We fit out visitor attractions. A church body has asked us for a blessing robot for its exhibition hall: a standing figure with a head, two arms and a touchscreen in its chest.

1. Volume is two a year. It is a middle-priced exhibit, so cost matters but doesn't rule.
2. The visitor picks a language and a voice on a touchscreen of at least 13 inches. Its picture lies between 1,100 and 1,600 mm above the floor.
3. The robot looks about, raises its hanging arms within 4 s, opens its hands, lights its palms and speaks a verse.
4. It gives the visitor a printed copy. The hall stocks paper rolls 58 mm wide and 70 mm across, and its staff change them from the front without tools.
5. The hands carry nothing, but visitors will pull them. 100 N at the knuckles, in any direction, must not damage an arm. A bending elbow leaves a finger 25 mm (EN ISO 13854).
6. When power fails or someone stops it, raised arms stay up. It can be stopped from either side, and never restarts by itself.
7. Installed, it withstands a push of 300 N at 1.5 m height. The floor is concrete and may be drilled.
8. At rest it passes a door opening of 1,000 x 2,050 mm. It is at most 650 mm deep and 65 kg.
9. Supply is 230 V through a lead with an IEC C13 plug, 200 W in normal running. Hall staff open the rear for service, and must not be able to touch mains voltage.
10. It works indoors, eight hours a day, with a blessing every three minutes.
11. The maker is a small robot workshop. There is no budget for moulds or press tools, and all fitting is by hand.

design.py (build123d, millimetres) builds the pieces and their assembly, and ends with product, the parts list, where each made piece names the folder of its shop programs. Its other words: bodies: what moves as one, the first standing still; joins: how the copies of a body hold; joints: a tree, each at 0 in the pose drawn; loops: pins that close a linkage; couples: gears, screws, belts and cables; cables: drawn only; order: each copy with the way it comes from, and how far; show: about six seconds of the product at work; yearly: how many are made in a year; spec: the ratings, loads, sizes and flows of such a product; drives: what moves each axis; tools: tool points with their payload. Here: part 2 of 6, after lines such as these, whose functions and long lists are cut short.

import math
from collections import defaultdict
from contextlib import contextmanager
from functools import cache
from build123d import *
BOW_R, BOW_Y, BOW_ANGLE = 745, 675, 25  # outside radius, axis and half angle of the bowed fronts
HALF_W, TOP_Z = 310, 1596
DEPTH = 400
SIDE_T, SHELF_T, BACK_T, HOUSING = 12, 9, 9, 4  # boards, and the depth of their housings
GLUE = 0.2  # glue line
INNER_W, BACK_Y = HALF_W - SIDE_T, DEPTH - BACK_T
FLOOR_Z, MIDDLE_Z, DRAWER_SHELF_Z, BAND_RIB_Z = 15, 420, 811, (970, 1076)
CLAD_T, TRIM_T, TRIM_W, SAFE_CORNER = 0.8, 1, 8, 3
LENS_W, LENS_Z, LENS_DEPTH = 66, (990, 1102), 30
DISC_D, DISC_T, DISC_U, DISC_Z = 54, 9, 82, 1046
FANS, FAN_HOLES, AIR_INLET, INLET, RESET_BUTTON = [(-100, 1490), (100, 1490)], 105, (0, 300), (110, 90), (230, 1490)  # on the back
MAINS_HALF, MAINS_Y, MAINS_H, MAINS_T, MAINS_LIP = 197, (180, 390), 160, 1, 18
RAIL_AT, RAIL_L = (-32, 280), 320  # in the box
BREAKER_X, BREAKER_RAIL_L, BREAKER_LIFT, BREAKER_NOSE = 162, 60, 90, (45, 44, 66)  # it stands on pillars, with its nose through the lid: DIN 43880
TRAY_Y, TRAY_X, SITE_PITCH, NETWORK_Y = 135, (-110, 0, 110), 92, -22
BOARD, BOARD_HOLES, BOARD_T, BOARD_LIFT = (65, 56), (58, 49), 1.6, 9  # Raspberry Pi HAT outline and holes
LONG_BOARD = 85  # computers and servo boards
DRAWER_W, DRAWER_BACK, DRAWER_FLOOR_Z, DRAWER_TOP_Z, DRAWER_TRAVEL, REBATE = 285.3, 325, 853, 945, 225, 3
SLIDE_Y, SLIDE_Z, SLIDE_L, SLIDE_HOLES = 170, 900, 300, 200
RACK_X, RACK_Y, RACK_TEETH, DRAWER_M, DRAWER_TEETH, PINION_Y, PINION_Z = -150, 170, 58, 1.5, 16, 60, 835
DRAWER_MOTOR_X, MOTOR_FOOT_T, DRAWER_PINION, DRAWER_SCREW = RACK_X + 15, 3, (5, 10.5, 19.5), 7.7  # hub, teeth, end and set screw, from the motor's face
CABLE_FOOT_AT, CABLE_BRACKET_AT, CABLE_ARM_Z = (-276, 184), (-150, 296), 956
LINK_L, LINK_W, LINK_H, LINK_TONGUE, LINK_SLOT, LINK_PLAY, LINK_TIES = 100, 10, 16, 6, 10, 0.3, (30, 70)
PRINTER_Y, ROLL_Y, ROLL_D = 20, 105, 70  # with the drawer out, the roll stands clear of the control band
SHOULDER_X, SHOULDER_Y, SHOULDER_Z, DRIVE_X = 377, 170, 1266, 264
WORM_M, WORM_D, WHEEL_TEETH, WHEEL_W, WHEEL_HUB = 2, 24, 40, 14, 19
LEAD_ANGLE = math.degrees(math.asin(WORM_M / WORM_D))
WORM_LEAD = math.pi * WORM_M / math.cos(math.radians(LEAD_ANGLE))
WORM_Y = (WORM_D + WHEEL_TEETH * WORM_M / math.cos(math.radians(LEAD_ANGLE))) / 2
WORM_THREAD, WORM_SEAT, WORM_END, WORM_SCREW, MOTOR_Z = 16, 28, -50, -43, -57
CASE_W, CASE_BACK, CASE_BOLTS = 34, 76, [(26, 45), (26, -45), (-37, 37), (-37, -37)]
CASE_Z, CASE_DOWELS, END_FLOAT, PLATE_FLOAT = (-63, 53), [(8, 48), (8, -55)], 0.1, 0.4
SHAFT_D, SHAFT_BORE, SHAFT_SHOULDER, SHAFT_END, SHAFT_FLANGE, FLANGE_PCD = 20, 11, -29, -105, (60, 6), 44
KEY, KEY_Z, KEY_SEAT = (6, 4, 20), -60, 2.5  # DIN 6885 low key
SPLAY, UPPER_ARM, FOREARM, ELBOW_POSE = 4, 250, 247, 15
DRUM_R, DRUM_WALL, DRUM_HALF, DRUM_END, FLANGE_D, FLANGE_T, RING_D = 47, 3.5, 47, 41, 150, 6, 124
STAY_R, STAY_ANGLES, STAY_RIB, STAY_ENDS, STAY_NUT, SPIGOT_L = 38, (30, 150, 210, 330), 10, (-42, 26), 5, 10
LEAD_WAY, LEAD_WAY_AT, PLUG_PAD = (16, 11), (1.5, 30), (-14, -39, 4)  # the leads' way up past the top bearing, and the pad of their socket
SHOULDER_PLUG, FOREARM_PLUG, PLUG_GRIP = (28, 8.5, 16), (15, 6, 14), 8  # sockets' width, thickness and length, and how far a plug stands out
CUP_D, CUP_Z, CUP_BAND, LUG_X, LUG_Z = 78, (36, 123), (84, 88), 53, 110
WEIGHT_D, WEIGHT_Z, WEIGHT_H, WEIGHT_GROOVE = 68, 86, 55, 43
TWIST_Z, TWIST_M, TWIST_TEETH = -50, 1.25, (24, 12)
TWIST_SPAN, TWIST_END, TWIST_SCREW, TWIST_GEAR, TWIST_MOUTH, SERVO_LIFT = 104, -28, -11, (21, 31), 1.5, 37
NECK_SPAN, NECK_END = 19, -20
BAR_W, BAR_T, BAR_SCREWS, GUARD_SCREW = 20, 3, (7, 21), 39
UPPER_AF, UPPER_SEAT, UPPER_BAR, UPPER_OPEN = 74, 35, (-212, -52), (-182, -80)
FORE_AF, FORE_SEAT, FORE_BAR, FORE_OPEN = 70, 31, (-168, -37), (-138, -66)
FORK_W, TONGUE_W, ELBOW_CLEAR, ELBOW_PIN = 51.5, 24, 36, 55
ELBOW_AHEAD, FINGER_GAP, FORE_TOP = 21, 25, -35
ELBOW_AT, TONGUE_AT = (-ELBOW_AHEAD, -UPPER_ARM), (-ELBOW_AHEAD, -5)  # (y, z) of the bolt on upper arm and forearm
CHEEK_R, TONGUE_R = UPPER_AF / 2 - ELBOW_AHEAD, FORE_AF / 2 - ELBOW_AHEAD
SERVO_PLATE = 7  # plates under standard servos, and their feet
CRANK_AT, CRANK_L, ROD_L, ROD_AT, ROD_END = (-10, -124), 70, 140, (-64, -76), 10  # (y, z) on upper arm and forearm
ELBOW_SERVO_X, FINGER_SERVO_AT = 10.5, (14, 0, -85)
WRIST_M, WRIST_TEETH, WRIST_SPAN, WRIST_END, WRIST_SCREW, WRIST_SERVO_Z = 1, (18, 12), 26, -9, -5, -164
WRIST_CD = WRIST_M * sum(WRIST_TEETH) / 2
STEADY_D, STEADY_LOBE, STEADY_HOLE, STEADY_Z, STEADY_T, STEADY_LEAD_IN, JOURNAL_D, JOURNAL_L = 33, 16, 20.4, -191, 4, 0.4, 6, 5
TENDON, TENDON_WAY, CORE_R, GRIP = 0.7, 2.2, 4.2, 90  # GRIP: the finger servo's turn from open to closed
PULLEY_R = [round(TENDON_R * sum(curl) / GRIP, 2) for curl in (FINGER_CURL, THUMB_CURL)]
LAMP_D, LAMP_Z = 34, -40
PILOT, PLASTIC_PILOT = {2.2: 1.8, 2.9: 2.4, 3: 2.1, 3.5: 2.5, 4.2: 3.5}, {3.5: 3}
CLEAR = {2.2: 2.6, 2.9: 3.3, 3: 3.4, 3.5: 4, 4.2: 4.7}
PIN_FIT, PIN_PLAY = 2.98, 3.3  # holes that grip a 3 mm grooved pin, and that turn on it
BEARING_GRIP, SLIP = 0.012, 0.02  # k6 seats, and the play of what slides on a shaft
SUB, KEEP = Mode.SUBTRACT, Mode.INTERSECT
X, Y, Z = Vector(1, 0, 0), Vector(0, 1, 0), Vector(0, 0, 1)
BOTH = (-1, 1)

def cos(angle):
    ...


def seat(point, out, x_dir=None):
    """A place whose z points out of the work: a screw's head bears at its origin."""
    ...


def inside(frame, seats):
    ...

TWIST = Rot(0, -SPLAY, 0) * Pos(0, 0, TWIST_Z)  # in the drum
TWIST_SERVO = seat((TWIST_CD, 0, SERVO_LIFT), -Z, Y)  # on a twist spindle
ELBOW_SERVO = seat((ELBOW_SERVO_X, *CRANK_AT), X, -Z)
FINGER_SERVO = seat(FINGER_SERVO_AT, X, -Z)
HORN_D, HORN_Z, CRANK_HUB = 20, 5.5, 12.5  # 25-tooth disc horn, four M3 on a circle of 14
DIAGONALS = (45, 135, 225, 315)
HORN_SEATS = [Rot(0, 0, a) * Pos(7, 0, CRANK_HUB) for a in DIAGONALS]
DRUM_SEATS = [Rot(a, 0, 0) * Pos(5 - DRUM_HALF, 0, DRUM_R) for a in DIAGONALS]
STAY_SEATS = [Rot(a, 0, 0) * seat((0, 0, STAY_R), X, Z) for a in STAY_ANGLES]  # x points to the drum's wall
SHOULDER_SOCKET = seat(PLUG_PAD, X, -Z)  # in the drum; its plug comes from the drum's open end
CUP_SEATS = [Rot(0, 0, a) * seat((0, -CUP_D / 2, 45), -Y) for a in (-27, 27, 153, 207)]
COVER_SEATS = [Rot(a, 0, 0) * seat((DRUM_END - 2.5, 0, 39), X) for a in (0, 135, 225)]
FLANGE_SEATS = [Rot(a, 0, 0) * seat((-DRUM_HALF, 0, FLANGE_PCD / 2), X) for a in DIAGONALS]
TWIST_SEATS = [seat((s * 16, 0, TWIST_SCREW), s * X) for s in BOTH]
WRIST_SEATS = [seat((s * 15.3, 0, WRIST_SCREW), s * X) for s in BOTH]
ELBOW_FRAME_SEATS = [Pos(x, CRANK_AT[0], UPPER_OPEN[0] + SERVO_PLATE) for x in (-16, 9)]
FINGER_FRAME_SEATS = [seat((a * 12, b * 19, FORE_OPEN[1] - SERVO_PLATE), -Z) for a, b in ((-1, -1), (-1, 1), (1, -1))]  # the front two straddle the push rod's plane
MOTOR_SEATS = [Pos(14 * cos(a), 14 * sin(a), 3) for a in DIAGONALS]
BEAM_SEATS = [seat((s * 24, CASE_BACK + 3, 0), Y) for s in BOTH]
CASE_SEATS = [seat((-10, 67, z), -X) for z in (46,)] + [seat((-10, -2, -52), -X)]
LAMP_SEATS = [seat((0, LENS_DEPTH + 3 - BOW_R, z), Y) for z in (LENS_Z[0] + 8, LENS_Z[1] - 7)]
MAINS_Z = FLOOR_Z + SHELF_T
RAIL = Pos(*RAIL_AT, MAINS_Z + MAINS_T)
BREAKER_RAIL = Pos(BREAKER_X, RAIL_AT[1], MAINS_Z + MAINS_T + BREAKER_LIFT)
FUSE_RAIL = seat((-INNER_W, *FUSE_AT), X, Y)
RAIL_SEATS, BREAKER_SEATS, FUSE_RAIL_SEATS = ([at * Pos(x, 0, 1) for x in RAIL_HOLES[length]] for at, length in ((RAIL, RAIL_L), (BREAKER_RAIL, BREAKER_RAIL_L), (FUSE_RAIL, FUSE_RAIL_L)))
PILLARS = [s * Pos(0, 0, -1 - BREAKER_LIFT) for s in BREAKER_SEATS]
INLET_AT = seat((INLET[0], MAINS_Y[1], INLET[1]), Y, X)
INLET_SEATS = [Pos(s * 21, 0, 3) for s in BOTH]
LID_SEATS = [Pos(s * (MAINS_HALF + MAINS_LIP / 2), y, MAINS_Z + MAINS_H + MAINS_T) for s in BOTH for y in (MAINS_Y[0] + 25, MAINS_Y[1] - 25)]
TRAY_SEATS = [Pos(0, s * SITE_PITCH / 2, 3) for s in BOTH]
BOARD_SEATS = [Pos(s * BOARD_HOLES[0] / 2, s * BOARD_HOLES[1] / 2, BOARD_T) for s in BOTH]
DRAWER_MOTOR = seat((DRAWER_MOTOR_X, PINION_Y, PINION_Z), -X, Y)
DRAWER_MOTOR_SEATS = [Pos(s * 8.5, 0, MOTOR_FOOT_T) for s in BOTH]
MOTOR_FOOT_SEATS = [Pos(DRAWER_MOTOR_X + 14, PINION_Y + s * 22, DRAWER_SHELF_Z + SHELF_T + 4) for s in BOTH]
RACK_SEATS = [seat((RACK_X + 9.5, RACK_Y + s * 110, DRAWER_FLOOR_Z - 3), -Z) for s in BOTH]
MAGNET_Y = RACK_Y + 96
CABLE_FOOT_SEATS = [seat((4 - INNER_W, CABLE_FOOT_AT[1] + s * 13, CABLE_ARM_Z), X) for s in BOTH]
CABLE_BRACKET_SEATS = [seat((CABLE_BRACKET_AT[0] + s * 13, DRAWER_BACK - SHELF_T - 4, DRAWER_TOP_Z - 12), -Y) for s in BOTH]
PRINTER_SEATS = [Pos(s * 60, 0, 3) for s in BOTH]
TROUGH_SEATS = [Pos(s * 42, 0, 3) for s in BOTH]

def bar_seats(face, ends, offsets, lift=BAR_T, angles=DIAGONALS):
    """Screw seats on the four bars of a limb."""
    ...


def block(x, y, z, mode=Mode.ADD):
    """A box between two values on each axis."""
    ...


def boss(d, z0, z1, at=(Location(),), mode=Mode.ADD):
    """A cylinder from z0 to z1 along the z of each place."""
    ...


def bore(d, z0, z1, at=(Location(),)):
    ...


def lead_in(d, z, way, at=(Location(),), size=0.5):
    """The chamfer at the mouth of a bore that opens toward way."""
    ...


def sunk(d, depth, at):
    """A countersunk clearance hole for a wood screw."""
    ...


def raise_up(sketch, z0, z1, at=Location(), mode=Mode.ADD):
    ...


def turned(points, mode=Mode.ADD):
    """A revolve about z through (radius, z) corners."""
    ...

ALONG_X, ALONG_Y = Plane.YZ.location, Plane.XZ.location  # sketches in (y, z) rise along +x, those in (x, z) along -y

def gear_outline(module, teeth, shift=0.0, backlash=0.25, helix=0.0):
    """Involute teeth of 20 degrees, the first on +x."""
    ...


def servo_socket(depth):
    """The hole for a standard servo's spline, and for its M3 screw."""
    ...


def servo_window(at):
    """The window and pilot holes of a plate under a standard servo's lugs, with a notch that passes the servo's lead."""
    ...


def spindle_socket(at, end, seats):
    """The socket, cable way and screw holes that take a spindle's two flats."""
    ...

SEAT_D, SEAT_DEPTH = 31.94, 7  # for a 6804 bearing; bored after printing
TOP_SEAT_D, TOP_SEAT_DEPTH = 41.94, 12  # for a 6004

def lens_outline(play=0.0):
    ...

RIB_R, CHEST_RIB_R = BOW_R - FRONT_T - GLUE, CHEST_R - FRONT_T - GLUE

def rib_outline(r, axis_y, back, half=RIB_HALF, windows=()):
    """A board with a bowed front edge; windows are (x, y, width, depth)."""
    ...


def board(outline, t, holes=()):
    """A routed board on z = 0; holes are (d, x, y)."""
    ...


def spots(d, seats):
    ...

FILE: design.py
LENS_LAMP = seat((0, LENS_DEPTH - BOW_R, LENS_Z[1] - 44), -Y, X)


def make_lamp_holder():
    with BuildPart() as part:
        raise_up(lens_outline(0.3), BOW_R - LENS_DEPTH - 3, BOW_R - LENS_DEPTH, ALONG_Y)
        boss(LAMP_D + 4, 0, 3, [LENS_LAMP])
        bore(LAMP_D, 0, 3, [LENS_LAMP])
        bore(6, 0, -3, [LENS_LAMP])
        bore(CLEAR[2.9], 0, -3, LAMP_SEATS)
    return part.part


def disc_body():
    with BuildPart() as part:
        boss(DISC_D - 0.3, 1.5, -DISC_T)
        chamfer(part.edges().sort_by(Axis.Z)[-1], 0.6)
    return part.part


def make_ranger_disc():
    with BuildPart() as part:
        add(disc_body())
        bore(16.3, 2, -DISC_T, [Pos(0, s * 13) for s in BOTH])
    return part.part


def make_optical_disc():
    with BuildPart() as part:
        add(disc_body())
        block((-6.7, 6.7), (-15, 15), (-2, -DISC_T), SUB)
        for s in BOTH:
            block((-4, 4), (s * 6, s * 14), (2, -2), SUB)
    return part.part


def make_board_tray():
    """Three boards, each on two locating pins and two screws."""
    with BuildPart() as part:
        with BuildSketch():
            RectangleRounded(76, 2 * SITE_PITCH + 66, 5)
            with GridLocations(1, SITE_PITCH, 1, 3):
                RectangleRounded(44, 46, 6, mode=SUB)
        extrude(amount=3)
        sites = [Pos(0, k * SITE_PITCH, BOARD_LIFT) for k in (-1, 0, 1)]
        screws = [site * s for site in sites for s in BOARD_SEATS]
        pins = [site * Pos(-s.position.X, s.position.Y, BOARD_T) for site in sites for s in BOARD_SEATS]
        boss(6, -BOARD_T, -BOARD_T - BOARD_LIFT, screws + pins)
        boss(2.3, -BOARD_T, 0.5, pins)
        bore(PILOT[2.2], 0, -8, screws)
        sunk(3, 3, TRAY_SEATS)
    return part.part


def bare_board(length=BOARD[0]):
    with BuildPart() as part:
        with BuildSketch():
            with Locations(((length - BOARD[0]) / 2, 0)):
                RectangleRounded(length, BOARD[1], 3)
            with GridLocations(*BOARD_HOLES, 2, 2):
                Circle(2.7 / 2, mode=SUB)
        extrude(amount=BOARD_T)
    return part.part


def make_servo_board():
    return bare_board(LONG_BOARD)


# ---------------------------------------------------------------- mains box

# Width, length and height of the units on the rails; those in the box are listed from the breaker's end
RAIL_SIZES = {"Terminal block": (24, 56, 42), "Logic supply": (52.5, 90, 58), "Printer supply": (52.5, 90, 58), "Drive supply": (50, 125, 113),
              "Servo supply": (60, 125, 113), "Stop relay": (36, 85, 66), "Safety relay": (22.5, 99, 113), "Breaker": (36, 84, BREAKER_NOSE[2]), "Fuse block": (24, 62, 42)}
BOX_UNITS, FUSED_RAILS, RAIL_GAP = list(RAIL_SIZES)[:-2], ("5 V", "24 V", "12 V", "12 V switched", "6 V switched"), 2.5  # each supply rail has a fuse block
RAIL_WIDTHS = [RAIL_SIZES[piece][0] for piece in BOX_UNITS]
RAIL_UNITS = {  # piece and place
    **{name: (name, RAIL * Pos(RAIL_L / 2 - sum(RAIL_WIDTHS[:k]) - (k + 1) * RAIL_GAP - RAIL_WIDTHS[k] / 2, 0)) for k, name in enumerate(BOX_UNITS)},
    "Breaker": ("Breaker", BREAKER_RAIL),
    **{name: ("Fuse block", FUSE_RAIL * Pos((2 - k) * (RAIL_SIZES["Fuse block"][0] + RAIL_GAP), 0)) for k, name in enumerate(FUSED_RAILS)}}
GROMMET_Z, GROMMET_HOLE, GROMMET_BORE, CLINCH_HOLE = 120, 20, 16, 5.4
# Each lead pierces its grommet's web, which closes round it and keeps fingers out: the places of the ways, and the leads' diameters in that order
GROMMET_WAYS = [(-3.2, -3.2), (-3.2, 3.2), (3.2, -3.2), (3.2, 3.2), (0, 0)]
GROMMET_LEADS = {"Terminal block": (3, 3), "Logic supply": (0, 5), "Printer supply": (0, 4), "Drive supply": (0, 6), "Stop relay": (6, 0, 0, 7), "Safety relay": (4, 4, 3, 3, 3)}
GROMMETS = {name: seat((RAIL_UNITS[name][1].position.X, MAINS_Y[0], GROMMET_Z), -Y, X) for name in BOX_UNITS if name != "Servo supply"}
BOX_STUD = GROMMETS["Terminal block"] * Pos(-28, 30)
VENT_D, VENT_PITCH, VENT_X, VENT_Z = 4, 8, -10, 60
VENTS = [(VENT_X + p.position.X, p.position.Y) for p in GridLocations(VENT_PITCH, VENT_PITCH, 24, 3)]  # low in the front wall, and in the lid
INLET_WINDOW, MAINS_BEND, MAINS_CORNER = (28, 48), 1, 2.2  # IEC 60320 C14 inlet with switch and fuse


def make_mains_box():
    """A tray with four walls; the end walls have lips for the lid."""
    t, outer, middle, depth = MAINS_T, MAINS_BEND + MAINS_T, sum(MAINS_Y) / 2, MAINS_Y[1] - MAINS_Y[0]
    top, lip = MAINS_Z + MAINS_H, MAINS_HALF + MAINS_LIP
    with BuildPart() as part:
        with BuildSketch(Plane.YZ):
            with Locations((middle, top)):
                RectangleRounded(depth, 2 * MAINS_H, outer)
                RectangleRounded(depth - 2 * t, 2 * MAINS_H - 2 * t, MAINS_BEND, mode=SUB)
            with Locations((middle, top - 0.2)):
                Rectangle(depth, 2 * MAINS_H, align=(Align.CENTER, Align.MAX), mode=KEEP)
        extrude(amount=MAINS_HALF - MAINS_CORNER, both=True)
        with BuildSketch(Plane.XZ.offset(-middle)) as section:
            Polygon((0, MAINS_Z), (MAINS_HALF, MAINS_Z), (MAINS_HALF, top - t), (lip, top - t), (lip, top), (MAINS_HALF - t, top), (MAINS_HALF - t, MAINS_Z + t), (0, MAINS_Z + t), align=None)
            for corners, radius in ((((MAINS_HALF, MAINS_Z), (MAINS_HALF - t, top)), outer), (((MAINS_HALF, top - t), (MAINS_HALF - t, MAINS_Z + t)), MAINS_BEND)):
                fillet([v for v in section.vertices() if (round(v.X, 3), round(v.Y, 3)) in corners], radius)
            mirror(about=Plane.YZ)
        extrude(amount=depth / 2 - MAINS_CORNER, both=True)
        with BuildSketch(Plane.XZ.offset(-MAINS_Y[1])):
            with Locations(INLET):
                RectangleRounded(*INLET_WINDOW, 3)
        extrude(amount=t, mode=SUB)
        bore(CLEAR[3], 0, -t - 3, inside(INLET_AT, INLET_SEATS))
        bore(4.5, 0, -t, PILLARS)
        bore(GROMMET_HOLE, 0, -t, list(GROMMETS.values()))
        bore(4.5, 0, -t, [BOX_STUD])
        bore(VENT_D, 0, -t, [seat((x, MAINS_Y[0], VENT_Z + z), -Y) for x, z in VENTS])
        bore(CLEAR[3.5], 0, -t - 1, RAIL_SEATS)
        bore(CLINCH_HOLE, 0, -2 * t, LID_SEATS)
    return part.part


def mains_lid_plan():
    with BuildSketch() as outline:
        with Locations((0, sum(MAINS_Y) / 2)):
            RectangleRounded(2 * (MAINS_HALF + MAINS_LIP), MAINS_Y[1] - MAINS_Y[0], SAFE_CORNER)
        with Locations((BREAKER_X, RAIL_AT[1])):  # the breaker is tested and reset with the lid on
            RectangleRounded(RAIL_SIZES["Breaker"][0] + 1.5, BREAKER_NOSE[0] + 1.5, 1, mode=SUB)
    return outline.sketch, MAINS_T, spots(4.5, LID_SEATS) + [(VENT_D, x, RAIL_AT[1] + y) for x, y in VENTS]


def make_mains_lid():
    return board(*mains_lid_plan())


# ---------------------------------------------------------------- drawer

DRAWER_SIDE_Z = DRAWER_FLOOR_Z + SHELF_T - REBATE
DRAWER_SIDE_Y = -2
DRAWER_RAIL_BACK = 22


def drawer_floor_plan():
    holes = spots(PILOT[3], inside(Pos(0, PRINTER_Y), PRINTER_SEATS) + inside(Pos(0, ROLL_Y), TROUGH_SEATS)) + spots(PILOT[3], RACK_SEATS)
    return rib_outline(RIB_R, BOW_Y, DRAWER_BACK, DRAWER_W), SHELF_T, holes


def drawer_rail_plan():
    """It is cut back over the printer's slot."""
    return rib_outline(RIB_R, BOW_Y, DRAWER_RAIL_BACK, DRAWER_W, [(0, DRAWER_RAIL_BACK, 160, 100)]), SHELF_T, []


def rebated(plan, back=False):
    with BuildPart() as part:
        add(board(*plan))
        for s in BOTH:
            block((s * DRAWER_W, s * (DRAWER_W - SHELF_T - GLUE / 2)), (-80, DEPTH), (SHELF_T - REBATE, SHELF_T), SUB)
        if back:
            block((-DRAWER_W, DRAWER_W), (DRAWER_BACK, DRAWER_BACK - SHELF_T - GLUE / 2), (SHELF_T - REBATE, SHELF_T), SUB)
    return part.part


def make_drawer_floor():
    return rebated(drawer_floor_plan(), back=True)


def make_drawer_rail():
    return rebated(drawer_rail_plan())


def wall_plan(ends, holes):
    with BuildSketch() as outline:
        with Locations((sum(ends) / 2, (DRAWER_SIDE_Z + DRAWER_TOP_Z) / 2)):
            Rectangle(ends[1] - ends[0], DRAWER_TOP_Z - DRAWER_SIDE_Z)
    return outline.sketch, SHELF_T, holes


def drawer_side_plan():
    return wall_plan((DRAWER_SIDE_Y, DRAWER_BACK), [(4.5, SLIDE_Y + s * SLIDE_HOLES / 2 - 20, SLIDE_Z) for s in BOTH])


def drawer_back_plan():
    return wall_plan((SHELF_T - DRAWER_W, DRAWER_W - SHELF_T), [(PILOT[3], s.position.X, s.position.Z) for s in CABLE_BRACKET_SEATS])


def make_drawer_side():
    return board(*drawer_side_plan())


def make_drawer_back():
    return board(*drawer_back_plan())


def make_drawer_rack():
    """Teeth down; the origin is on the pitch line over the pinion, at a gap."""
    pitch, slope, m = math.pi * DRAWER_M, math.tan(math.radians(20)), DRAWER_M
    height = DRAWER_FLOOR_Z - PINION_Z - m * DRAWER_TEETH / 2
    first = -5
    with BuildPart() as part:
        with BuildSketch(Plane.YZ):
            teeth = []
            for k in range(first, first + RACK_TEETH):
                middle, half = (k + 0.5) * pitch, pitch / 4 - 0.15
                teeth += [(middle - half - 1.25 * m * slope, 1.25 * m), (middle - half + m * slope, -m), (middle + half - m * slope, -m), (middle + half + 1.25 * m * slope, 1.25 * m)]
            Polygon(*teeth, (teeth[-1][0], height), (teeth[0][0], height), align=None)
        extrude(amount=5, both=True)
        here = Pos(-RACK_X, -PINION_Y, height - DRAWER_FLOOR_Z)
        for s in inside(here, RACK_SEATS):
            block((4, 14), (s.position.Y - 6, s.position.Y + 6), (height - 3, height))
        sunk(3, 3, inside(here, RACK_SEATS))
        block((-8.5, -5), (MAGNET_Y - PINION_Y - 5, MAGNET_Y - PINION_Y + 5), (height - 10, height))
        bore(6.1, 0, -3, [seat((-8.5, MAGNET_Y - PINION_Y, height - 5), -X)])
    return part.part


DRAWER_HUB_D, DRAWER_BORE, DRAWER_BACKLASH = 16, 4.03, 0.3


def make_drawer_pinion():
    """Its set screw bears on the flat of the motor's 4 mm shaft; z = 0 is the motor's face."""
    with BuildPart() as part:
        boss(DRAWER_HUB_D, *DRAWER_PINION[:2])
        raise_up(gear_outline(DRAWER_M, DRAWER_TEETH, 0, DRAWER_BACKLASH), *DRAWER_PINION[1:])
        bore(DRAWER_BORE, 0, DRAWER_PINION[2])
        bore(3, 0, 9, [seat((0, 0, DRAWER_SCREW), X)])
    return part.part


def make_motor_foot():
    shelf, x = DRAWER_SHELF_Z + SHELF_T, DRAWER_MOTOR_X
    with BuildPart() as part:
        block((x - MOTOR_FOOT_T, x), (PINION_Y - 28, PINION_Y + 28), (shelf, PINION_Z + 10))
        for s in BOTH:
            block((x, x + 22), (PINION_Y + s * 14, PINION_Y + s * 28), (shelf, shelf + 4))
            block((x, x + 22), (PINION_Y + s * 14, PINION_Y + s * 17), (shelf, PINION_Z + 4))
        bore(7.4, 0, 3, [DRAWER_MOTOR])
        bore(3.3, 0, -3, inside(DRAWER_MOTOR, DRAWER_MOTOR_SEATS))
        sunk(3, 4, MOTOR_FOOT_SEATS)
    return part.part


def link_bar(length, tongue, fork):
    """A bar along x from the origin, with round ends; each is a tongue, a fork or neither."""
    with BuildSketch() as outline:
        with Locations((length / 2, 0)):
            SlotCenterToCenter(length, LINK_W)
    raise_up(outline.sketch, -LINK_H / 2, LINK_H / 2)
    if tongue:
        for s in BOTH:
            block((-LINK_SLOT, LINK_SLOT), (-LINK_W, LINK_W), (s * LINK_TONGUE / 2, s * LINK_H), SUB)
        bore(PIN_PLAY, -LINK_H, LINK_H)
    if fork:
        block((length - LINK_SLOT, length + LINK_SLOT), (-LINK_W, LINK_W), (-LINK_TONGUE / 2 - LINK_PLAY, LINK_TONGUE / 2 + LINK_PLAY), SUB)
        bore(PIN_FIT, -LINK_H, LINK_H, [Pos(length, 0)])


def make_cable_link():
    """Cable ties go through its two slots."""
    with BuildPart() as part:
        link_bar(LINK_L, tongue=True, fork=True)
        for x in LINK_TIES:
            block((x - 2.5, x + 2.5), (-LINK_W, LINK_W), (1, 4), SUB)
    return part.part


CABLE_FOOT = Pos(4 - INNER_W + 1, CABLE_FOOT_AT[1], CABLE_ARM_Z)
CABLE_BRACKET = Pos(*CABLE_BRACKET_AT, CABLE_ARM_Z) * Rot(0, 0, 90)


def make_cable_arm_foot():
    with BuildPart() as part:
        link_bar(CABLE_FOOT_AT[0] - CABLE_FOOT.position.X, tongue=False, fork=True)
        block((-LINK_W / 2, -1), (-20, 20), (-LINK_H / 2, LINK_H / 2))
        sunk(3, 4, inside(CABLE_FOOT.inverse(), CABLE_FOOT_SEATS))
    return part.part


def make_cable_arm_bracket():
    """The origin is its pivot; its plate lies on the inside of the drawer's back."""
    wall = DRAWER_BACK - SHELF_T - CABLE_BRACKET_AT[1]
    with BuildPart() as part:
        link_bar(wall - LINK_W / 2, tongue=True, fork=False)
        block((wall - 8, wall), (-LINK_W / 2, LINK_W / 2), (-30, LINK_H / 2))
        block((wall - 4, wall), (-20, 20), (-30, DRAWER_TOP_Z - CABLE_ARM_Z))
        sunk(3, 4, inside(CABLE_BRACKET.inverse(), CABLE_BRACKET_SEATS))
    return part.part


def make_roll_trough():
    """Takes a 58 mm paper roll."""
    with BuildPart() as part:
        block((-50, 50), (-12, 12), (0, 3))
        block((-33, 33), (-38, 38), (0, 34))
        bore(ROLL_D + 0.2, -30, 30, [seat((0, 0, 3.1 + ROLL_D / 2), X)])
        sunk(3, 3, TROUGH_SEATS)
    return part.part


# ---------------------------------------------------------------- shoulder drive

SLIDE_R, SEAT_R = (SHAFT_D - SLIP) / 2, (SHAFT_D + BEARING_GRIP) / 2  # the first bearing is pressed on; wheel, second bearing and collar slide on
SHAFT_PROFILE = [(SLIDE_R - 0.5, SHAFT_END), (SLIDE_R, SHAFT_END + 0.5), (SLIDE_R, SHAFT_SHOULDER - 12), (SEAT_R, SHAFT_SHOULDER - 11.5), (SEAT_R, SHAFT_SHOULDER),
                 (12.5, SHAFT_SHOULDER), (12.5, -SHAFT_FLANGE[1]), (SHAFT_FLANGE[0] / 2, -SHAFT_FLANGE[1]), (SHAFT_FLANGE[0] / 2, 0), (10, 0), (10, 3.5), (9.5, 4)]


def make_shoulder_shaft():
    """Hollow for the arm's cable; z = 0 is the face that carries the arm."""
    with BuildPart() as part:
        turned([(SHAFT_BORE / 2, SHAFT_END), *SHAFT_PROFILE, (SHAFT_BORE / 2, 4)])
        lead_in(SHAFT_BORE, SHAFT_END, -1, size=1)
        lead_in(SHAFT_BORE, 4, 1, size=1)
        bore(5, 0, -SHAFT_FLANGE[1], [Rot(0, 0, a) * Pos(FLANGE_PCD / 2, 0) for a in DIAGONALS])
        with BuildSketch(Plane.YZ.offset(SHAFT_D / 2 - KEY_SEAT)):
            with Locations((0, KEY_Z)):
                SlotOverall(KEY[2], KEY[0], rotation=90)
        extrude(amount=KEY[1], mode=SUB)
    return part.part


WHEEL_TIP = WHEEL_TEETH * WORM_M / 2 / cos(LEAD_ANGLE) + WORM_M
WHEEL_BACKLASH, WHEEL_HUB_D, WHEEL_KEY_TO = 0.2, 26.5, SHAFT_D / 2 - KEY_SEAT + KEY[1] + 0.2


def make_worm_wheel():
    twist = math.degrees(WHEEL_W * math.tan(math.radians(LEAD_ANGLE)) / (WHEEL_TIP - WORM_M))
    with BuildPart() as part:
        teeth = Pos(0, 0, -WHEEL_W / 2) * Rot(0, 0, -twist / 2) * gear_outline(WORM_M, WHEEL_TEETH, 0, WHEEL_BACKLASH, LEAD_ANGLE).face()
        add(Solid.extrude_linear_with_rotation(teeth, (0, 0, -WHEEL_W / 2), (0, 0, WHEEL_W), twist))
        boss(WHEEL_HUB_D, -WHEEL_HUB, WHEEL_HUB)
        boss(34, 2 - WHEEL_HUB, WHEEL_HUB - 2)
        bore(SHAFT_D, -WHEEL_HUB, WHEEL_HUB)
        block((0, WHEEL_KEY_TO), (-KEY[0] / 2, KEY[0] / 2), (-WHEEL_HUB, WHEEL_HUB), SUB)
    return part.part


WORM_TIP, WORM_ROOT = WORM_D / 2 + WORM_M, WORM_D / 2 - 1.25 * WORM_M
WORM_GAP = WORM_LEAD / 2 + 0.1 - 2.5 * WORM_M * math.tan(math.radians(20))  # at the root
WORM_BORE, WORM_TOP, WORM_JOURNAL = 18, WORM_SEAT + 7, 15 + BEARING_GRIP


def make_worm():
    """One right-handed start; its lead angle, under 5 degrees, holds the arm without power."""
    flare = (WORM_TIP + 0.5 - WORM_ROOT) * math.tan(math.radians(20))
    r = WORM_JOURNAL / 2
    with BuildPart() as part:
        turned([(0, WORM_END), (r - 0.5, WORM_END), (r, WORM_END + 0.5), (r, -WORM_SEAT), (9.2, -WORM_SEAT), (9.2, -WORM_THREAD), (WORM_TIP, -WORM_THREAD),
                (WORM_TIP, WORM_THREAD), (9.2, WORM_THREAD), (9.2, WORM_SEAT), (r, WORM_SEAT), (r, WORM_TOP - 0.5), (r - 0.5, WORM_TOP), (0, WORM_TOP)])
        with BuildSketch(Plane.XZ, mode=Mode.PRIVATE) as gap:
            Polygon((WORM_ROOT, -WORM_GAP / 2), (WORM_TIP + 0.5, -WORM_GAP / 2 - flare), (WORM_TIP + 0.5, WORM_GAP / 2 + flare), (WORM_ROOT, WORM_GAP / 2), align=None)
        turn = Solid.sweep(gap.sketch.face(), Wire([Edge.make_helix(WORM_LEAD, WORM_LEAD, WORM_ROOT)]), is_frenet=True)
        for k in range(-3, 3):
            add(Pos(0, 0, k * WORM_LEAD) * turn, mode=SUB)
        bore(8, WORM_END, WORM_END + WORM_BORE)
        bore(4, 0, 8, [seat((0, 0, WORM_SCREW), X)])
    return part.part


COLLAR_BORE, COLLAR_SCREW = SHAFT_D + 0.04, -7
COLLAR_PROFILE = [(13, 0), (13, -2), (17, -2), (17, -11.5), (16.5, -12)]


def make_shaft_collar():
    with BuildPart() as part:
        turned([(COLLAR_BORE / 2, 0), *COLLAR_PROFILE, (COLLAR_BORE / 2, -12)])
        bore(5, 0, 18, [seat((0, 0, COLLAR_SCREW), X)])
    return part.part


MOTOR_PLATE = (44, 38, 3)


def motor_plate_plan():
    with BuildSketch() as outline:
        RectangleRounded(*MOTOR_PLATE[:2], 2)
    return outline.sketch, MOTOR_PLATE[2], [(22.2, 0, 0)] + spots(3.4, MOTOR_SEATS)


def make_motor_plate():
    return board(*motor_plate_plan())


CASE_BORE, WORM_POCKET, DOWEL_DEPTH = 42, 28, 10  # bored, milled and reamed after printing

def gear_case(way):
    """The half on one side of the worm's axis; x = 0 is the split."""
    worm, axis = [Pos(0, WORM_Y, 0)], [seat((0, 0, 0), X)]
    with BuildPart() as part:
        with BuildSketch(Plane.YZ) as outline:
            Circle(49)
            with Locations(*CASE_BOLTS):
                Circle(7.5)
            with Locations((CASE_BACK / 2 - 5, sum(CASE_Z) / 2)):
                RectangleRounded(CASE_BACK + 10, CASE_Z[1] - CASE_Z[0], 6)
        extrude(amount=way * CASE_W)
        bore(2 * WHEEL_TIP + 4, 0, way * (WHEEL_W / 2 + 3), axis)
        bore(37, 0, way * CASE_W, axis)
        bore(CASE_BORE, way * WHEEL_HUB, way * CASE_W, axis)
        lead_in(CASE_BORE, way * CASE_W, way, axis, 1)
        bore(2 * WORM_TIP + 3, -WORM_THREAD - 3, WORM_THREAD + 3, worm)
        bore(23, -WORM_TOP - 2, WORM_TOP + 2, worm)
        for s in BOTH:  # each bearing takes the thrust one way, and is free the other
            bore(WORM_POCKET, s * (WORM_SEAT - 1), s * (WORM_TOP + END_FLOAT), worm)
        bore(36.6, -WORM_TOP - 2, MOTOR_Z - 10, worm)
        with Locations((0, WORM_Y, MOTOR_Z + MOTOR_PLATE[2] / 2)):  # the motor rides on the worm; this slot only takes its torque
            Box(*[size + 2 * PLATE_FLOAT for size in MOTOR_PLATE], mode=SUB)
        bore(4, 0, way * DOWEL_DEPTH, [seat((0, y, z), X) for y, z in CASE_DOWELS])
        bore(5.5, -CASE_W, CASE_W, [seat((0, y, z), X) for y, z in CASE_BOLTS])
        bore(PILOT[4.2], 0, -19, BEAM_SEATS)
        bore(PILOT[4.2] if way > 0 else CLEAR[4.2], 0, -22, CASE_SEATS)
        bore(9, 0, CASE_W, CASE_SEATS)
    return part.part


def make_gear_case_left():
    return gear_case(-1)


def make_gear_case_right():
    return gear_case(1)


BEAM = (40, 3, INNER_W - 1)  # leg, wall, half length


def make_shoulder_beam():
    """Aluminium angle that ties the two gear cases together."""
    leg, wall, half = BEAM
    with BuildPart() as part:
        with BuildSketch(Plane.YZ):
            Polygon((0, 0), (leg, 0), (leg, wall), (wall, wall), (wall, leg), (0, leg), align=None)
        extrude(amount=half, both=True)
        bore(CLEAR[4.2], 0, wall, [seat((s * DRIVE_X + p.position.X, 0, leg / 2), Y) for s in BOTH for p in BEAM_SEATS])
    return part.part


RING_T = SHOULDER_X - DRUM_HALF - FLANGE_T - HALF_W - 1


def make_shoulder_ring():
    """The dark ring outside the cabinet, drawn in the cabinet's y and z; it spreads the gear case's bolts."""
    with BuildPart() as part:
        boss(RING_D, 0, RING_T)
        bore(SHAFT_FLANGE[0] + 4, 0, RING_T)
        bolts = [Pos(y, z) for y, z in CASE_BOLTS]
        bore(5.5, 0, RING_T, bolts)
        bore(10.6, RING_T - 7, RING_T, bolts)
    return part.part


# ---------------------------------------------------------------- shoulder drum and counterweight, drawn as the right one

DRUM_AXIS = [seat((0, 0, 0), X)]
DRUM_BORE = DRUM_R - DRUM_WALL
SPIGOT_D, SPIGOT_TOP = 70, 56
SLEEVE_D, SLEEVE_FIT = 8, 7.97  # steel sleeves in the flange take the screws' clamping force, and pass the torque into the print


@cache
def octagon(across, face):
    """A block's section: the bars lie in its four diagonal faces."""
    with BuildSketch() as outline:
        Rectangle(across, across)
        Rectangle(2 * (face + 4), 2 * (face + 4), rotation=45, mode=KEEP)
        fillet(outline.vertices(), 2)
    return outline.sketch


def stay_ribs(play, x0, x1, mode):
    half = STAY_RIB / 2 + play
    boss(2 * half, x0, x1, STAY_SEATS, mode)
    for place in STAY_SEATS:
        with Locations(place):
            block((0, DRUM_BORE - STAY_R + 0.5), (-half, half), (x0, x1), mode)


def make_shoulder_flange():
    back, face = -DRUM_HALF - FLANGE_T, SPIGOT_L - DRUM_HALF
    with BuildPart() as part:
        boss(FLANGE_D, back, -DRUM_HALF, DRUM_AXIS)
        chamfer(part.edges().filter_by(GeomType.CIRCLE).sort_by(Axis.X)[-1], 2)
        boss(2 * DRUM_BORE - 0.4, -DRUM_HALF, face, DRUM_AXIS)
        chamfer(part.edges().filter_by(GeomType.CIRCLE).sort_by(Axis.X)[-1], 0.6)
        bore(SHAFT_D + 0.2, back, face, DRUM_AXIS)
        lead_in(SHAFT_D + 0.2, back, -1, DRUM_AXIS)
        lead_in(SHAFT_D + 0.2, face, 1, DRUM_AXIS, 3)
        bore(SLEEVE_FIT, 0, -FLANGE_T, FLANGE_SEATS)
        bore(12, 0, SPIGOT_L, FLANGE_SEATS)
        bore(PILOT[4.2], 0, -14, DRUM_SEATS)
        stay_ribs(0.15, STAY_ENDS[0], face, SUB)
        lead_in(STAY_RIB + 0.3, face, 1, STAY_SEATS)
        bore(5.5, back, face, STAY_SEATS)
        with BuildSketch(mode=Mode.PRIVATE) as pocket:
            RegularPolygon(4.1, 6, major_radius=False)
        for place in STAY_SEATS:
            raise_up(pocket.sketch, back, back + STAY_NUT, place, SUB)
    return part.part


def make_shoulder_drum():
    with BuildPart() as part:
        boss(2 * DRUM_R, -DRUM_HALF, DRUM_END, DRUM_AXIS)
        chamfer(part.edges().filter_by(GeomType.CIRCLE).sort_by(Axis.X)[-1], 1.5)
        raise_up(octagon(UPPER_AF, UPPER_SEAT), 0, 40, TWIST)
        boss(CUP_D, 0, CUP_Z[0])
        boss(SPIGOT_D, 0, SPIGOT_TOP)
        chamfer(part.edges().filter_by(GeomType.CIRCLE).sort_by(Axis.Z)[-1], 0.8)
        bore(2 * DRUM_BORE, -DRUM_HALF, DRUM_HALF, DRUM_AXIS)
        stay_ribs(0, *STAY_ENDS, Mode.ADD)
        with Locations(SHOULDER_SOCKET):
            block((-SHOULDER_PLUG[0] / 2, SHOULDER_PLUG[0] / 2), (-3.9, 0), (0, SHOULDER_PLUG[2]))
            block((-8, 12), (-5, 0), (0, SHOULDER_PLUG[2]))
        for d, z0, z1 in ((48, 1, SEAT_DEPTH + 5), (TOP_SEAT_D + 12, TWIST_SPAN - TOP_SEAT_DEPTH - 4, TWIST_SPAN - 2)):
            boss(d, z0, z1, [TWIST])
            with Locations(TWIST):  # a web ties each bearing's boss to its two ribs
                block((2 - d / 2, d / 2 - 2), (-STAY_R / 2, STAY_R / 2), (z0, z1))
        bore(28, 0, TWIST_GEAR[0], [TWIST])
        bore(SEAT_D, 0, SEAT_DEPTH, [TWIST])
        lead_in(SEAT_D, 0, -1, [TWIST])
        bore(TOP_SEAT_D - 5, TWIST_GEAR[1], TWIST_SPAN, [TWIST])
        with Locations(TWIST):  # the ribs are cut back to their bolts' middles, where the spindle's gear passes
            block((-19, 19), (-STAY_R / 2, STAY_R / 2), (TWIST_GEAR[0] - 4, TWIST_SPAN - TOP_SEAT_DEPTH - 4), SUB)
        bore(TOP_SEAT_D, TWIST_SPAN - TOP_SEAT_DEPTH, TWIST_SPAN, [TWIST])
        bore(TOP_SEAT_D + 1, TWIST_SPAN, TWIST_SPAN + 10, [TWIST])
        lead_in(TOP_SEAT_D, TWIST_SPAN, 1, [TWIST])
        boss(11, -3, -13, COVER_SEATS)
        bore(PILOT[2.9], -3, -13, COVER_SEATS)
        bore(5.5, *STAY_ENDS, STAY_SEATS)
        bore(STAY_RIB + 0.6, STAY_ENDS[1], DRUM_END, STAY_SEATS)
        with BuildSketch(Plane.XY.offset(SPIGOT_TOP)):
            with Locations(LEAD_WAY_AT):
                SlotOverall(*LEAD_WAY)
        extrude(amount=-DRUM_R + 10, mode=SUB)
        bore(CLEAR[4.2], 1, -DRUM_WALL - 1, DRUM_SEATS)
        bore(PILOT[2.9], 0, -12, CUP_SEATS)
    return part.part


SERVO_COLLAR = 19  # the depth of the collar round the twist servo; it ends short of the servo's lead


def make_drum_cover():
    """Closes the drum and carries the twist servo in a collar, which keeps its pinion in mesh"""
    servo = TWIST * TWIST_SERVO
    with BuildPart() as part:
        boss(2 * DRUM_BORE - 0.5, DRUM_END - 5.5, DRUM_END - 0.5, DRUM_AXIS)
        with BuildPart(mode=Mode.PRIVATE) as shelf:
            with Locations(servo):
                block((-24, 44), (-12, 20), (-11, -11 - SERVO_COLLAR))
            boss(2 * DRUM_BORE - 1, -DRUM_HALF, DRUM_END - 3, DRUM_AXIS, KEEP)
        add(shelf.part)
        servo_window(servo)
        bore(SHAFT_D + 2, TWIST_GEAR[1], TWIST_SPAN, [TWIST])
        bore(CLEAR[2.9], 0, -3, COVER_SEATS)
        bore(6.2, 0, 3, COVER_SEATS)
    return part.part


LUG_SEATS = [seat((s * LUG_X, -6, LUG_Z), -Y) for s in BOTH]


CUP_FLOOR = 5  # the weight is screwed to it, since it hangs upside down in the blessing
CUP_WINDOW_W, CUP_WINDOW_Z = 40, (66, 76)  # in the wall that faces the cabinet


def make_weight_cup():
    with BuildPart() as part:
        boss(CUP_D, *CUP_Z)
        turned([(0, CUP_BAND[1] - 3), (CUP_D / 2, CUP_BAND[1] - 3), (CUP_BAND[0] / 2, CUP_BAND[1]), (CUP_BAND[0] / 2, CUP_Z[1]), (0, CUP_Z[1])])
        with BuildSketch(Plane.XZ):
            with Locations((0, LUG_Z - 1)):
                RectangleRounded(2 * LUG_X + 24, 28, 12)
        extrude(amount=6, both=True)
        bore(SPIGOT_D + 0.4, CUP_Z[0], SPIGOT_TOP + 1)
        turned([(0, SPIGOT_TOP), (SPIGOT_D / 2 + 0.2, SPIGOT_TOP), (SPIGOT_D / 2 + 0.2, WEIGHT_Z - 2 * CUP_FLOOR), (30, WEIGHT_Z - CUP_FLOOR), (0, WEIGHT_Z - CUP_FLOOR)], SUB)
        bore(6.6, WEIGHT_Z - CUP_FLOOR, WEIGHT_Z)
        bore(WEIGHT_D, WEIGHT_Z, CUP_Z[1])
        lead_in(WEIGHT_D, CUP_Z[1], 1, size=1)
        block((-70, 70), (-0.75, 0.75), (WEIGHT_Z + 2, CUP_Z[1]), SUB)
        bore(2 * DRUM_R + 0.6, -DRUM_HALF, DRUM_HALF, DRUM_AXIS)
        block((-CUP_D / 2, -SPIGOT_D / 2 + 7), (-CUP_WINDOW_W / 2, CUP_WINDOW_W / 2), CUP_WINDOW_Z, SUB)
        bore(4.5, 0, -12, LUG_SEATS)
        bore(CLEAR[2.9], 1, -5, CUP_SEATS)
    return part.part


WEIGHT_PROFILE = [(WEIGHT_D / 2 - 1, 0), (WEIGHT_D / 2, 1), (WEIGHT_D / 2, WEIGHT_H - 1.5), (WEIGHT_D / 2 - 1.5, WEIGHT_H)]
WEIGHT_RING = (64, 4)  # a rubber bumper in a groove
WEIGHT_TAP, WEIGHT_DRILL = 12, 15  # depths of its M6 hole


def make_counterweight():
    with BuildPart() as part:
        turned([(0, WEIGHT_DRILL + 1.5), (2.5, WEIGHT_DRILL), (2.5, WEIGHT_TAP), (3, WEIGHT_TAP), (3, 0), *WEIGHT_PROFILE, (0, WEIGHT_H)])
        turned([(r, WEIGHT_GROOVE + z) for r, z in ((WEIGHT_RING[0] / 2, -2), (40, -2), (40, 2), (WEIGHT_RING[0] / 2, 2))], SUB)
    return part.part


SHIFT, BACKLASH, SPINDLE_FLAT, FLAT_END = 0.2, 0.25, 8.5, -1.5
SPINDLE_COLLAR, SPINDLE_NECK = 2, 14.8  # the wrist's small gear stands on a neck, where the hob runs out
CIRCLIP = (19, 1.3)  # groove for DIN 471, 20 x 1.2
TWIST_TOP, TWIST_GROOVES = TWIST_SPAN + 4, (TWIST_SPAN - TOP_SEAT_DEPTH - CIRCLIP[1], TWIST_SPAN)  # a circlip on each side of the upper bearing
# Module, teeth, bearing span, end, screw seats, cable way, and the gear's two faces
SPINDLES = {"twist": (TWIST_M, TWIST_TEETH[0], TWIST_SPAN, TWIST_END, TWIST_SEATS, SHAFT_BORE, *TWIST_GEAR),
            "neck": (TWIST_M, TWIST_TEETH[0], NECK_SPAN, NECK_END, TWIST_SEATS, SHAFT_BORE, *TWIST_GEAR),
            "wrist": (WRIST_M, WRIST_TEETH[0], WRIST_SPAN, WRIST_END, WRIST_SEATS, 10, 42, 49)}


def spindle_profile(span, end):
    """Only the bearings' outer rings are pressed; a spindle slides into the inner ones, so no force goes through the balls."""
    return [(9.5, end), (SLIDE_R, end + 0.5), (SLIDE_R, span), (11.7, span), (11.7, span + SPINDLE_COLLAR)]


def spindle_ends(module, teeth, span, end, seats, way_d, low, top):
    """The gear, the cable way, and two flats with their screw holes."""
    for s in BOTH:
        block((-11, 11), (s * SPINDLE_FLAT, s * 11), (end, FLAT_END), SUB)
    raise_up(gear_outline(module, teeth, -SHIFT, BACKLASH), low, top)
    bore(way_d, end, max(top, span + 10))
    bore(3, 0, -12, seats)


def spindle(name):
    """A hollow spindle in two 6804 bearings, with its gear on top and two flats below; z = 0 is the outer bearing's face."""
    module, teeth, span, end, seats, way_d, low, top = SPINDLES[name]
    with BuildPart() as part:
        turned([(0, end), *spindle_profile(span, end), (0, span + SPINDLE_COLLAR)])
        boss(SPINDLE_NECK, span, low)
        spindle_ends(*SPINDLES[name])
        lead_in(way_d, top, 1, size=1)
    return part.part


def make_twist_spindle():
    """Its gear lies between a 6804 at the drum's foot and a 6004 in its top; the arm's leads come down its axis from a loop in the weight's cup."""
    with BuildPart() as part:
        turned([(0, TWIST_END), *spindle_profile(TWIST_TOP - 0.5, TWIST_END)[:3], (9.5, TWIST_TOP), (0, TWIST_TOP)])
        for low in TWIST_GROOVES:
            turned([(r, low + z) for r, z in ((CIRCLIP[0] / 2, 0), (11, 0), (11, CIRCLIP[1]), (CIRCLIP[0] / 2, CIRCLIP[1]))], SUB)
        spindle_ends(*SPINDLES["twist"])
        lead_in(SHAFT_BORE, TWIST_TOP, 1, size=TWIST_MOUTH)
    return part.part


def make_neck_spindle():
    return spindle("neck")


def make_wrist_spindle():
    return spindle("wrist")


def pinion(module, teeth, start, end):
    """z = 0 is the servo's face."""
    with BuildPart() as part:
        boss(PINION_HUB, 0.5, start)
        raise_up(gear_outline(module, teeth, SHIFT, BACKLASH), start, end)
        servo_socket(end)
    return part.part


TWIST_PINION, WRIST_PINION, PINION_HUB = (5.5, 16), (13, 22), 9.5


def make_twist_pinion():
    return pinion(TWIST_M, TWIST_TEETH[1], *TWIST_PINION)


JOURNAL_PLAY, JOURNAL_END = 0.05, WRIST_PINION[1] + JOURNAL_L


def make_wrist_pinion():
    with BuildPart() as part:
        add(pinion(WRIST_M, WRIST_TEETH[1], *WRIST_PINION))
        boss(JOURNAL_D - JOURNAL_PLAY, WRIST_PINION[1], JOURNAL_END)
        servo_socket(JOURNAL_END)
    return part.part


def steady_plate_plan():
    """It goes in over the spindle's gear, and is bedded in epoxy with the gears in mesh."""
    with BuildSketch() as outline:
        Circle(STEADY_D / 2)
        with Locations((0, WRIST_CD)):
            Circle(STEADY_LOBE / 2)
    return outline.sketch, STEADY_T, [(STEADY_HOLE, 0, 0)]


def make_steady_plate():
    with BuildPart() as part:
        add(board(*steady_plate_plan()))
        bore(JOURNAL_D, 0, STEADY_T, [Pos(0, WRIST_CD)])
        lead_in(JOURNAL_D, STEADY_T, 1, [Pos(0, WRIST_CD)], STEADY_LEAD_IN)
    return part.part


# ---------------------------------------------------------------- upper arm and forearm


def bar_pockets(face, ends):
    for a in DIAGONALS:
        with Locations(Rot(0, 0, a)):
            block((face, face + 8), (-BAR_W / 2 - 0.2, BAR_W / 2 + 0.2), (ends[0] - 0.2, ends[1] + 2), SUB)
    bore(PILOT[2.9], 0, -11.5, bar_seats(face, ends, BAR_SCREWS))


def bar_holes(ends):
    """(diameter, distance from the middle)"""
    half = (ends[1] - ends[0]) / 2
    return [(CLEAR[2.9], s * (half - o)) for s in BOTH for o in BAR_SCREWS] + [(PILOT[2.9], s * (half - GUARD_SCREW)) for s in BOTH]


def bar(ends):
    with BuildPart() as part:
        Box(BAR_T, BAR_W, ends[1] - ends[0])
        for d, z in bar_holes(ends):
            bore(d, -BAR_T, BAR_T, [seat((0, 0, z), X)])
    return part.part


def make_upper_bar():
    return bar(UPPER_BAR)


def make_forearm_bar():
    return bar(FORE_BAR)


def make_shoulder_block():
    socket = Pos(0, 0, TWIST_Z)
    with BuildPart() as part:
        raise_up(octagon(UPPER_AF, UPPER_SEAT), UPPER_OPEN[1], TWIST_Z - 1)
        bar_pockets(UPPER_SEAT, UPPER_BAR)
        spindle_socket(socket, TWIST_END, TWIST_SEATS)
        lead_in(11, UPPER_OPEN[1], -1, size=1)
    return part.part


BUSH_FIT = 7.97  # reamed; the fork keeps the bushes in by their flanges
ELBOW_CABLE, FOREARM_CABLE, FOREARM_WAY = (0, 21), (2, 23), 17  # where the cable leaves the elbow block, and where it enters the forearm with its plug


def make_elbow_block():
    floor, (y, z) = ELBOW_CLEAR - UPPER_ARM, ELBOW_AT
    with BuildPart() as part:
        with BuildSketch(Plane.YZ):
            with Locations(ELBOW_AT):
                Circle(CHEEK_R)
            Polygon((y - CHEEK_R, z), (y + CHEEK_R, z), (y + CHEEK_R + 12, floor), (y - CHEEK_R, floor), align=None)
        extrude(amount=FORK_W / 2, both=True)
        raise_up(octagon(UPPER_AF, UPPER_SEAT), z - CHEEK_R - 1, floor, mode=KEEP)
        raise_up(octagon(UPPER_AF, UPPER_SEAT), floor, UPPER_OPEN[0])
        block((-TONGUE_W / 2 - 1.3, TONGUE_W / 2 + 1.3), (-UPPER_AF, y + CHEEK_R + 12), (z + TONGUE_R + FINGER_GAP, z - CHEEK_R - 1), SUB)
        bar_pockets(UPPER_SEAT, UPPER_BAR)
        bore(6.1, -FORK_W, FORK_W, [seat((0, *ELBOW_AT), X)])
        bore(20, floor, UPPER_OPEN[0], [Pos(*ELBOW_CABLE)])
        lead_in(20, floor, -1, [Pos(*ELBOW_CABLE)], 1)
        bore(PLASTIC_PILOT[3.5], 0, -20, ELBOW_FRAME_SEATS)
    return part.part


# Behind the servo, a ribbed post carries its torque down to the foot. It ends at the cable's hole, and its top is cut off where the cable passes
FRAME_BACK, FRAME_RIB, FRAME_CORNER, FRAME_ROOT = 11, 10, 6, 4
FRAME_FOOT = (-21, 14)


def make_elbow_servo_frame():
    face, foot, t = ELBOW_SERVO_X - 11, UPPER_OPEN[0], SERVO_PLATE
    across, top = (CRANK_AT[0] - 15, FRAME_BACK), CRANK_AT[1] + 20
    with BuildPart() as part:
        block((face - t, face), across, (foot, top))
        chamfer(part.edges().filter_by(Axis.X).sort_by_distance((face, FRAME_BACK, top))[0], FRAME_CORNER)
        block(FRAME_FOOT, across, (foot, foot + t))
        fillet(part.edges().filter_by(Axis.Y).sort_by_distance((face - t / 2, CRANK_AT[0], foot + t))[:2], FRAME_ROOT)
        with BuildSketch(Plane.XZ.offset(-FRAME_BACK)):
            Polygon((face - t, foot), (face - t, top - FRAME_CORNER), (FRAME_FOOT[0], CRANK_AT[1] - 20), (FRAME_FOOT[0], foot), align=None)
        extrude(amount=FRAME_RIB)
        servo_window(ELBOW_SERVO)
        bore(CLEAR[3.5], 0, -t, ELBOW_FRAME_SEATS)
    return part.part


CRANK_WEB, CRANK_KNEE = 24, 32  # the web between servo and bar keeps its full width out to the knee, where the fork sets off


def make_elbow_crank():
    """z = 0 is the servo's face; its hub covers the metal horn, and the fork at its tip lies in the arm's middle plane."""
    middle = -ELBOW_SERVO_X
    with BuildPart() as part:
        with BuildSketch(Plane.XY.offset(0.5)):
            with Locations((CRANK_L / 2 - 6, 0)):
                SlotCenterToCenter(CRANK_L - 12, 11)
            web = [(0, CRANK_WEB / 2), (CRANK_KNEE, CRANK_WEB / 2), (CRANK_L - 20, 5.5)]
            Polygon(*[(x, -y) for x, y in web], *web[::-1], align=None)
        extrude(amount=6)
        boss(HORN_D + 8, 0.5, CRANK_HUB)
        with BuildSketch(Plane.XZ) as fork:
            Polygon((0, 0.5), (CRANK_KNEE, 0.5), (CRANK_L - 22, middle - 8), (CRANK_L + 6, middle - 8), (CRANK_L + 6, middle + 8), (CRANK_L - 12, 6.5), (0, 6.5), align=None)
            fillet(fork.vertices().filter_by_position(Axis.X, CRANK_KNEE - 1, CRANK_KNEE + 1), 8)
        extrude(amount=5.5, both=True)
        fillet(part.edges().filter_by(Axis.Z).group_by(Axis.X)[-1], 4)
        block((CRANK_L - 18, CRANK_L + 7), (-6, 6), (middle - 3.3, middle + 3.3), SUB)
        bore(PIN_FIT, -30, 10, [Pos(CRANK_L, 0)])
        bore(HORN_D + 0.3, 0, HORN_Z)
        bore(6.4, 0, CRANK_HUB)
        bore(CLEAR[3], 0, -CRANK_HUB, HORN_SEATS)
    return part.part


ROD_D, ROD_THREAD = 3, 14


def make_push_rod():
    with BuildPart() as part:
        boss(ROD_D, ROD_END - 4, ROD_L - ROD_END + 4)
    return part.part


def make_forearm_block():
    y, z = TONGUE_AT
    with BuildPart() as part:
        raise_up(octagon(FORE_AF, FORE_SEAT), FORE_OPEN[1], FORE_TOP)
        chamfer(part.edges().group_by(Axis.Z)[-1], 1)
        with BuildSketch(Plane.YZ):
            with Locations(TONGUE_AT):
                Circle(TONGUE_R)
            Polygon((y - TONGUE_R, z), (y - TONGUE_R, FORE_TOP - 1), (y + TONGUE_R + 8, FORE_TOP - 1), (y + TONGUE_R, z), align=None)
        extrude(amount=TONGUE_W / 2, both=True)
        bar_pockets(FORE_SEAT, FORE_BAR)
        bore(BUSH_FIT, -TONGUE_W, TONGUE_W, [seat((0, *TONGUE_AT), X)])
        bore(FOREARM_WAY, FORE_OPEN[1], FORE_TOP, [Pos(*FOREARM_CABLE)])
        lead_in(FOREARM_WAY, FORE_TOP, 1, [Pos(*FOREARM_CABLE)], 1)
        bore(PLASTIC_PILOT[3.5], 0, -20, FINGER_FRAME_SEATS)
    return part.part


def make_finger_servo_frame():
    """Holds the finger servo; its fork stands out through the guard and takes the push rod."""
    face, top, t = FINGER_SERVO_AT[0] - 11, FORE_OPEN[1], SERVO_PLATE
    with BuildPart() as part:
        block((face - t, face), (-14, 14), (top, FINGER_SERVO_AT[2] - 38))
        for s, end in ((-1, 17), (1, face)):
            block((-17, end), (s * 11, s * 24), (top, top - t))
        block((face - t, face), (-32, -13), (top, top - 40))
        fillet(part.edges().filter_by(Axis.X).sort_by_distance((0, -14, top - 40))[0], 12)
        fillet(part.edges().filter_by(Axis.Y).sort_by_distance((face - t / 2, -19, top - t))[:2], FRAME_ROOT)  # the front screws' tabs take the rod's thrust
        with BuildSketch(Plane.YZ):
            Polygon((-28, top - 1), (ROD_AT[0] - 5, top - 4), (ROD_AT[0] - 5, ROD_AT[1] - 6), (-40, top - 40), (-28, top - 40), align=None)
        extrude(amount=8, both=True)
        block((-13, 13), (-39, -28), (top - 10, top - 40))
        block((-3.3, 3.3), (ROD_AT[0] - 6, ROD_AT[0] + 12), (top, ROD_AT[1] - 6.5), SUB)
        bore(PIN_FIT, -14, 14, [seat((0, *ROD_AT), X)])
        servo_window(FINGER_SERVO)
        bore(CLEAR[3.5], 0, -t, FINGER_FRAME_SEATS)
        bore(FOREARM_WAY, top, top - t, [Pos(*FOREARM_CABLE)])
    return part.part


PULLEY_H, THUMB_LANE, PULLEY_D = 11, 9, 28
PULLEY_GROOVES = [(2 * PULLEY_R[0] - TENDON, 1.5, 6.5), (2 * PULLEY_R[1] - TENDON, 8, 10), (16, 10, PULLEY_H)]  # diameter, from and to
# Each tendon is tied close to its own drum, and the ties are crossed. At mid stroke they point away from the hand, so every tendon
# keeps 45 degrees of wrap or more at both ends of the stroke, and the drum gives what it takes
TIE_ANGLES = {way: 180 + GRIP / 2 + 20 * way for way in BOTH}  # with the hand closed: extensor and flexor
PULLEY_TIES = [(2, 12.2, PULLEY_GROOVES[1][1]), (1.6, 5.2, PULLEY_H)]  # for the fingers and for the thumb: diameter, radius, and the face that is drilled


def tie_seats(r, z):
    return [Rot(0, 0, a) * Pos(r, 0, z) for a in TIE_ANGLES.values()]


def make_tendon_pulley():
    """A large drum for the fingers' tendons and a small one for the thumb's, which are tied through its holes"""
    with BuildPart() as part:
        boss(PULLEY_D, 0.5, PULLEY_H)
        for d, z0, z1 in PULLEY_GROOVES:
            turned([(d / 2, z0), (PULLEY_D, z0), (PULLEY_D, z1), (d / 2, z1)], SUB)
        servo_socket(PULLEY_H)
        for d, r, z in PULLEY_TIES:
            bore(d, 0, -2, tie_seats(r, z))
    return part.part


WRIST_VENT_Z, WRIST_VENT_D, WRIST_SLOT = -195, 4, (26, 3)  # three grease holes and a slot at the rear, below the gears
WRIST_TIE_Z, WRIST_TIE_D = -160, 2.5  # a hole in the block's rear face
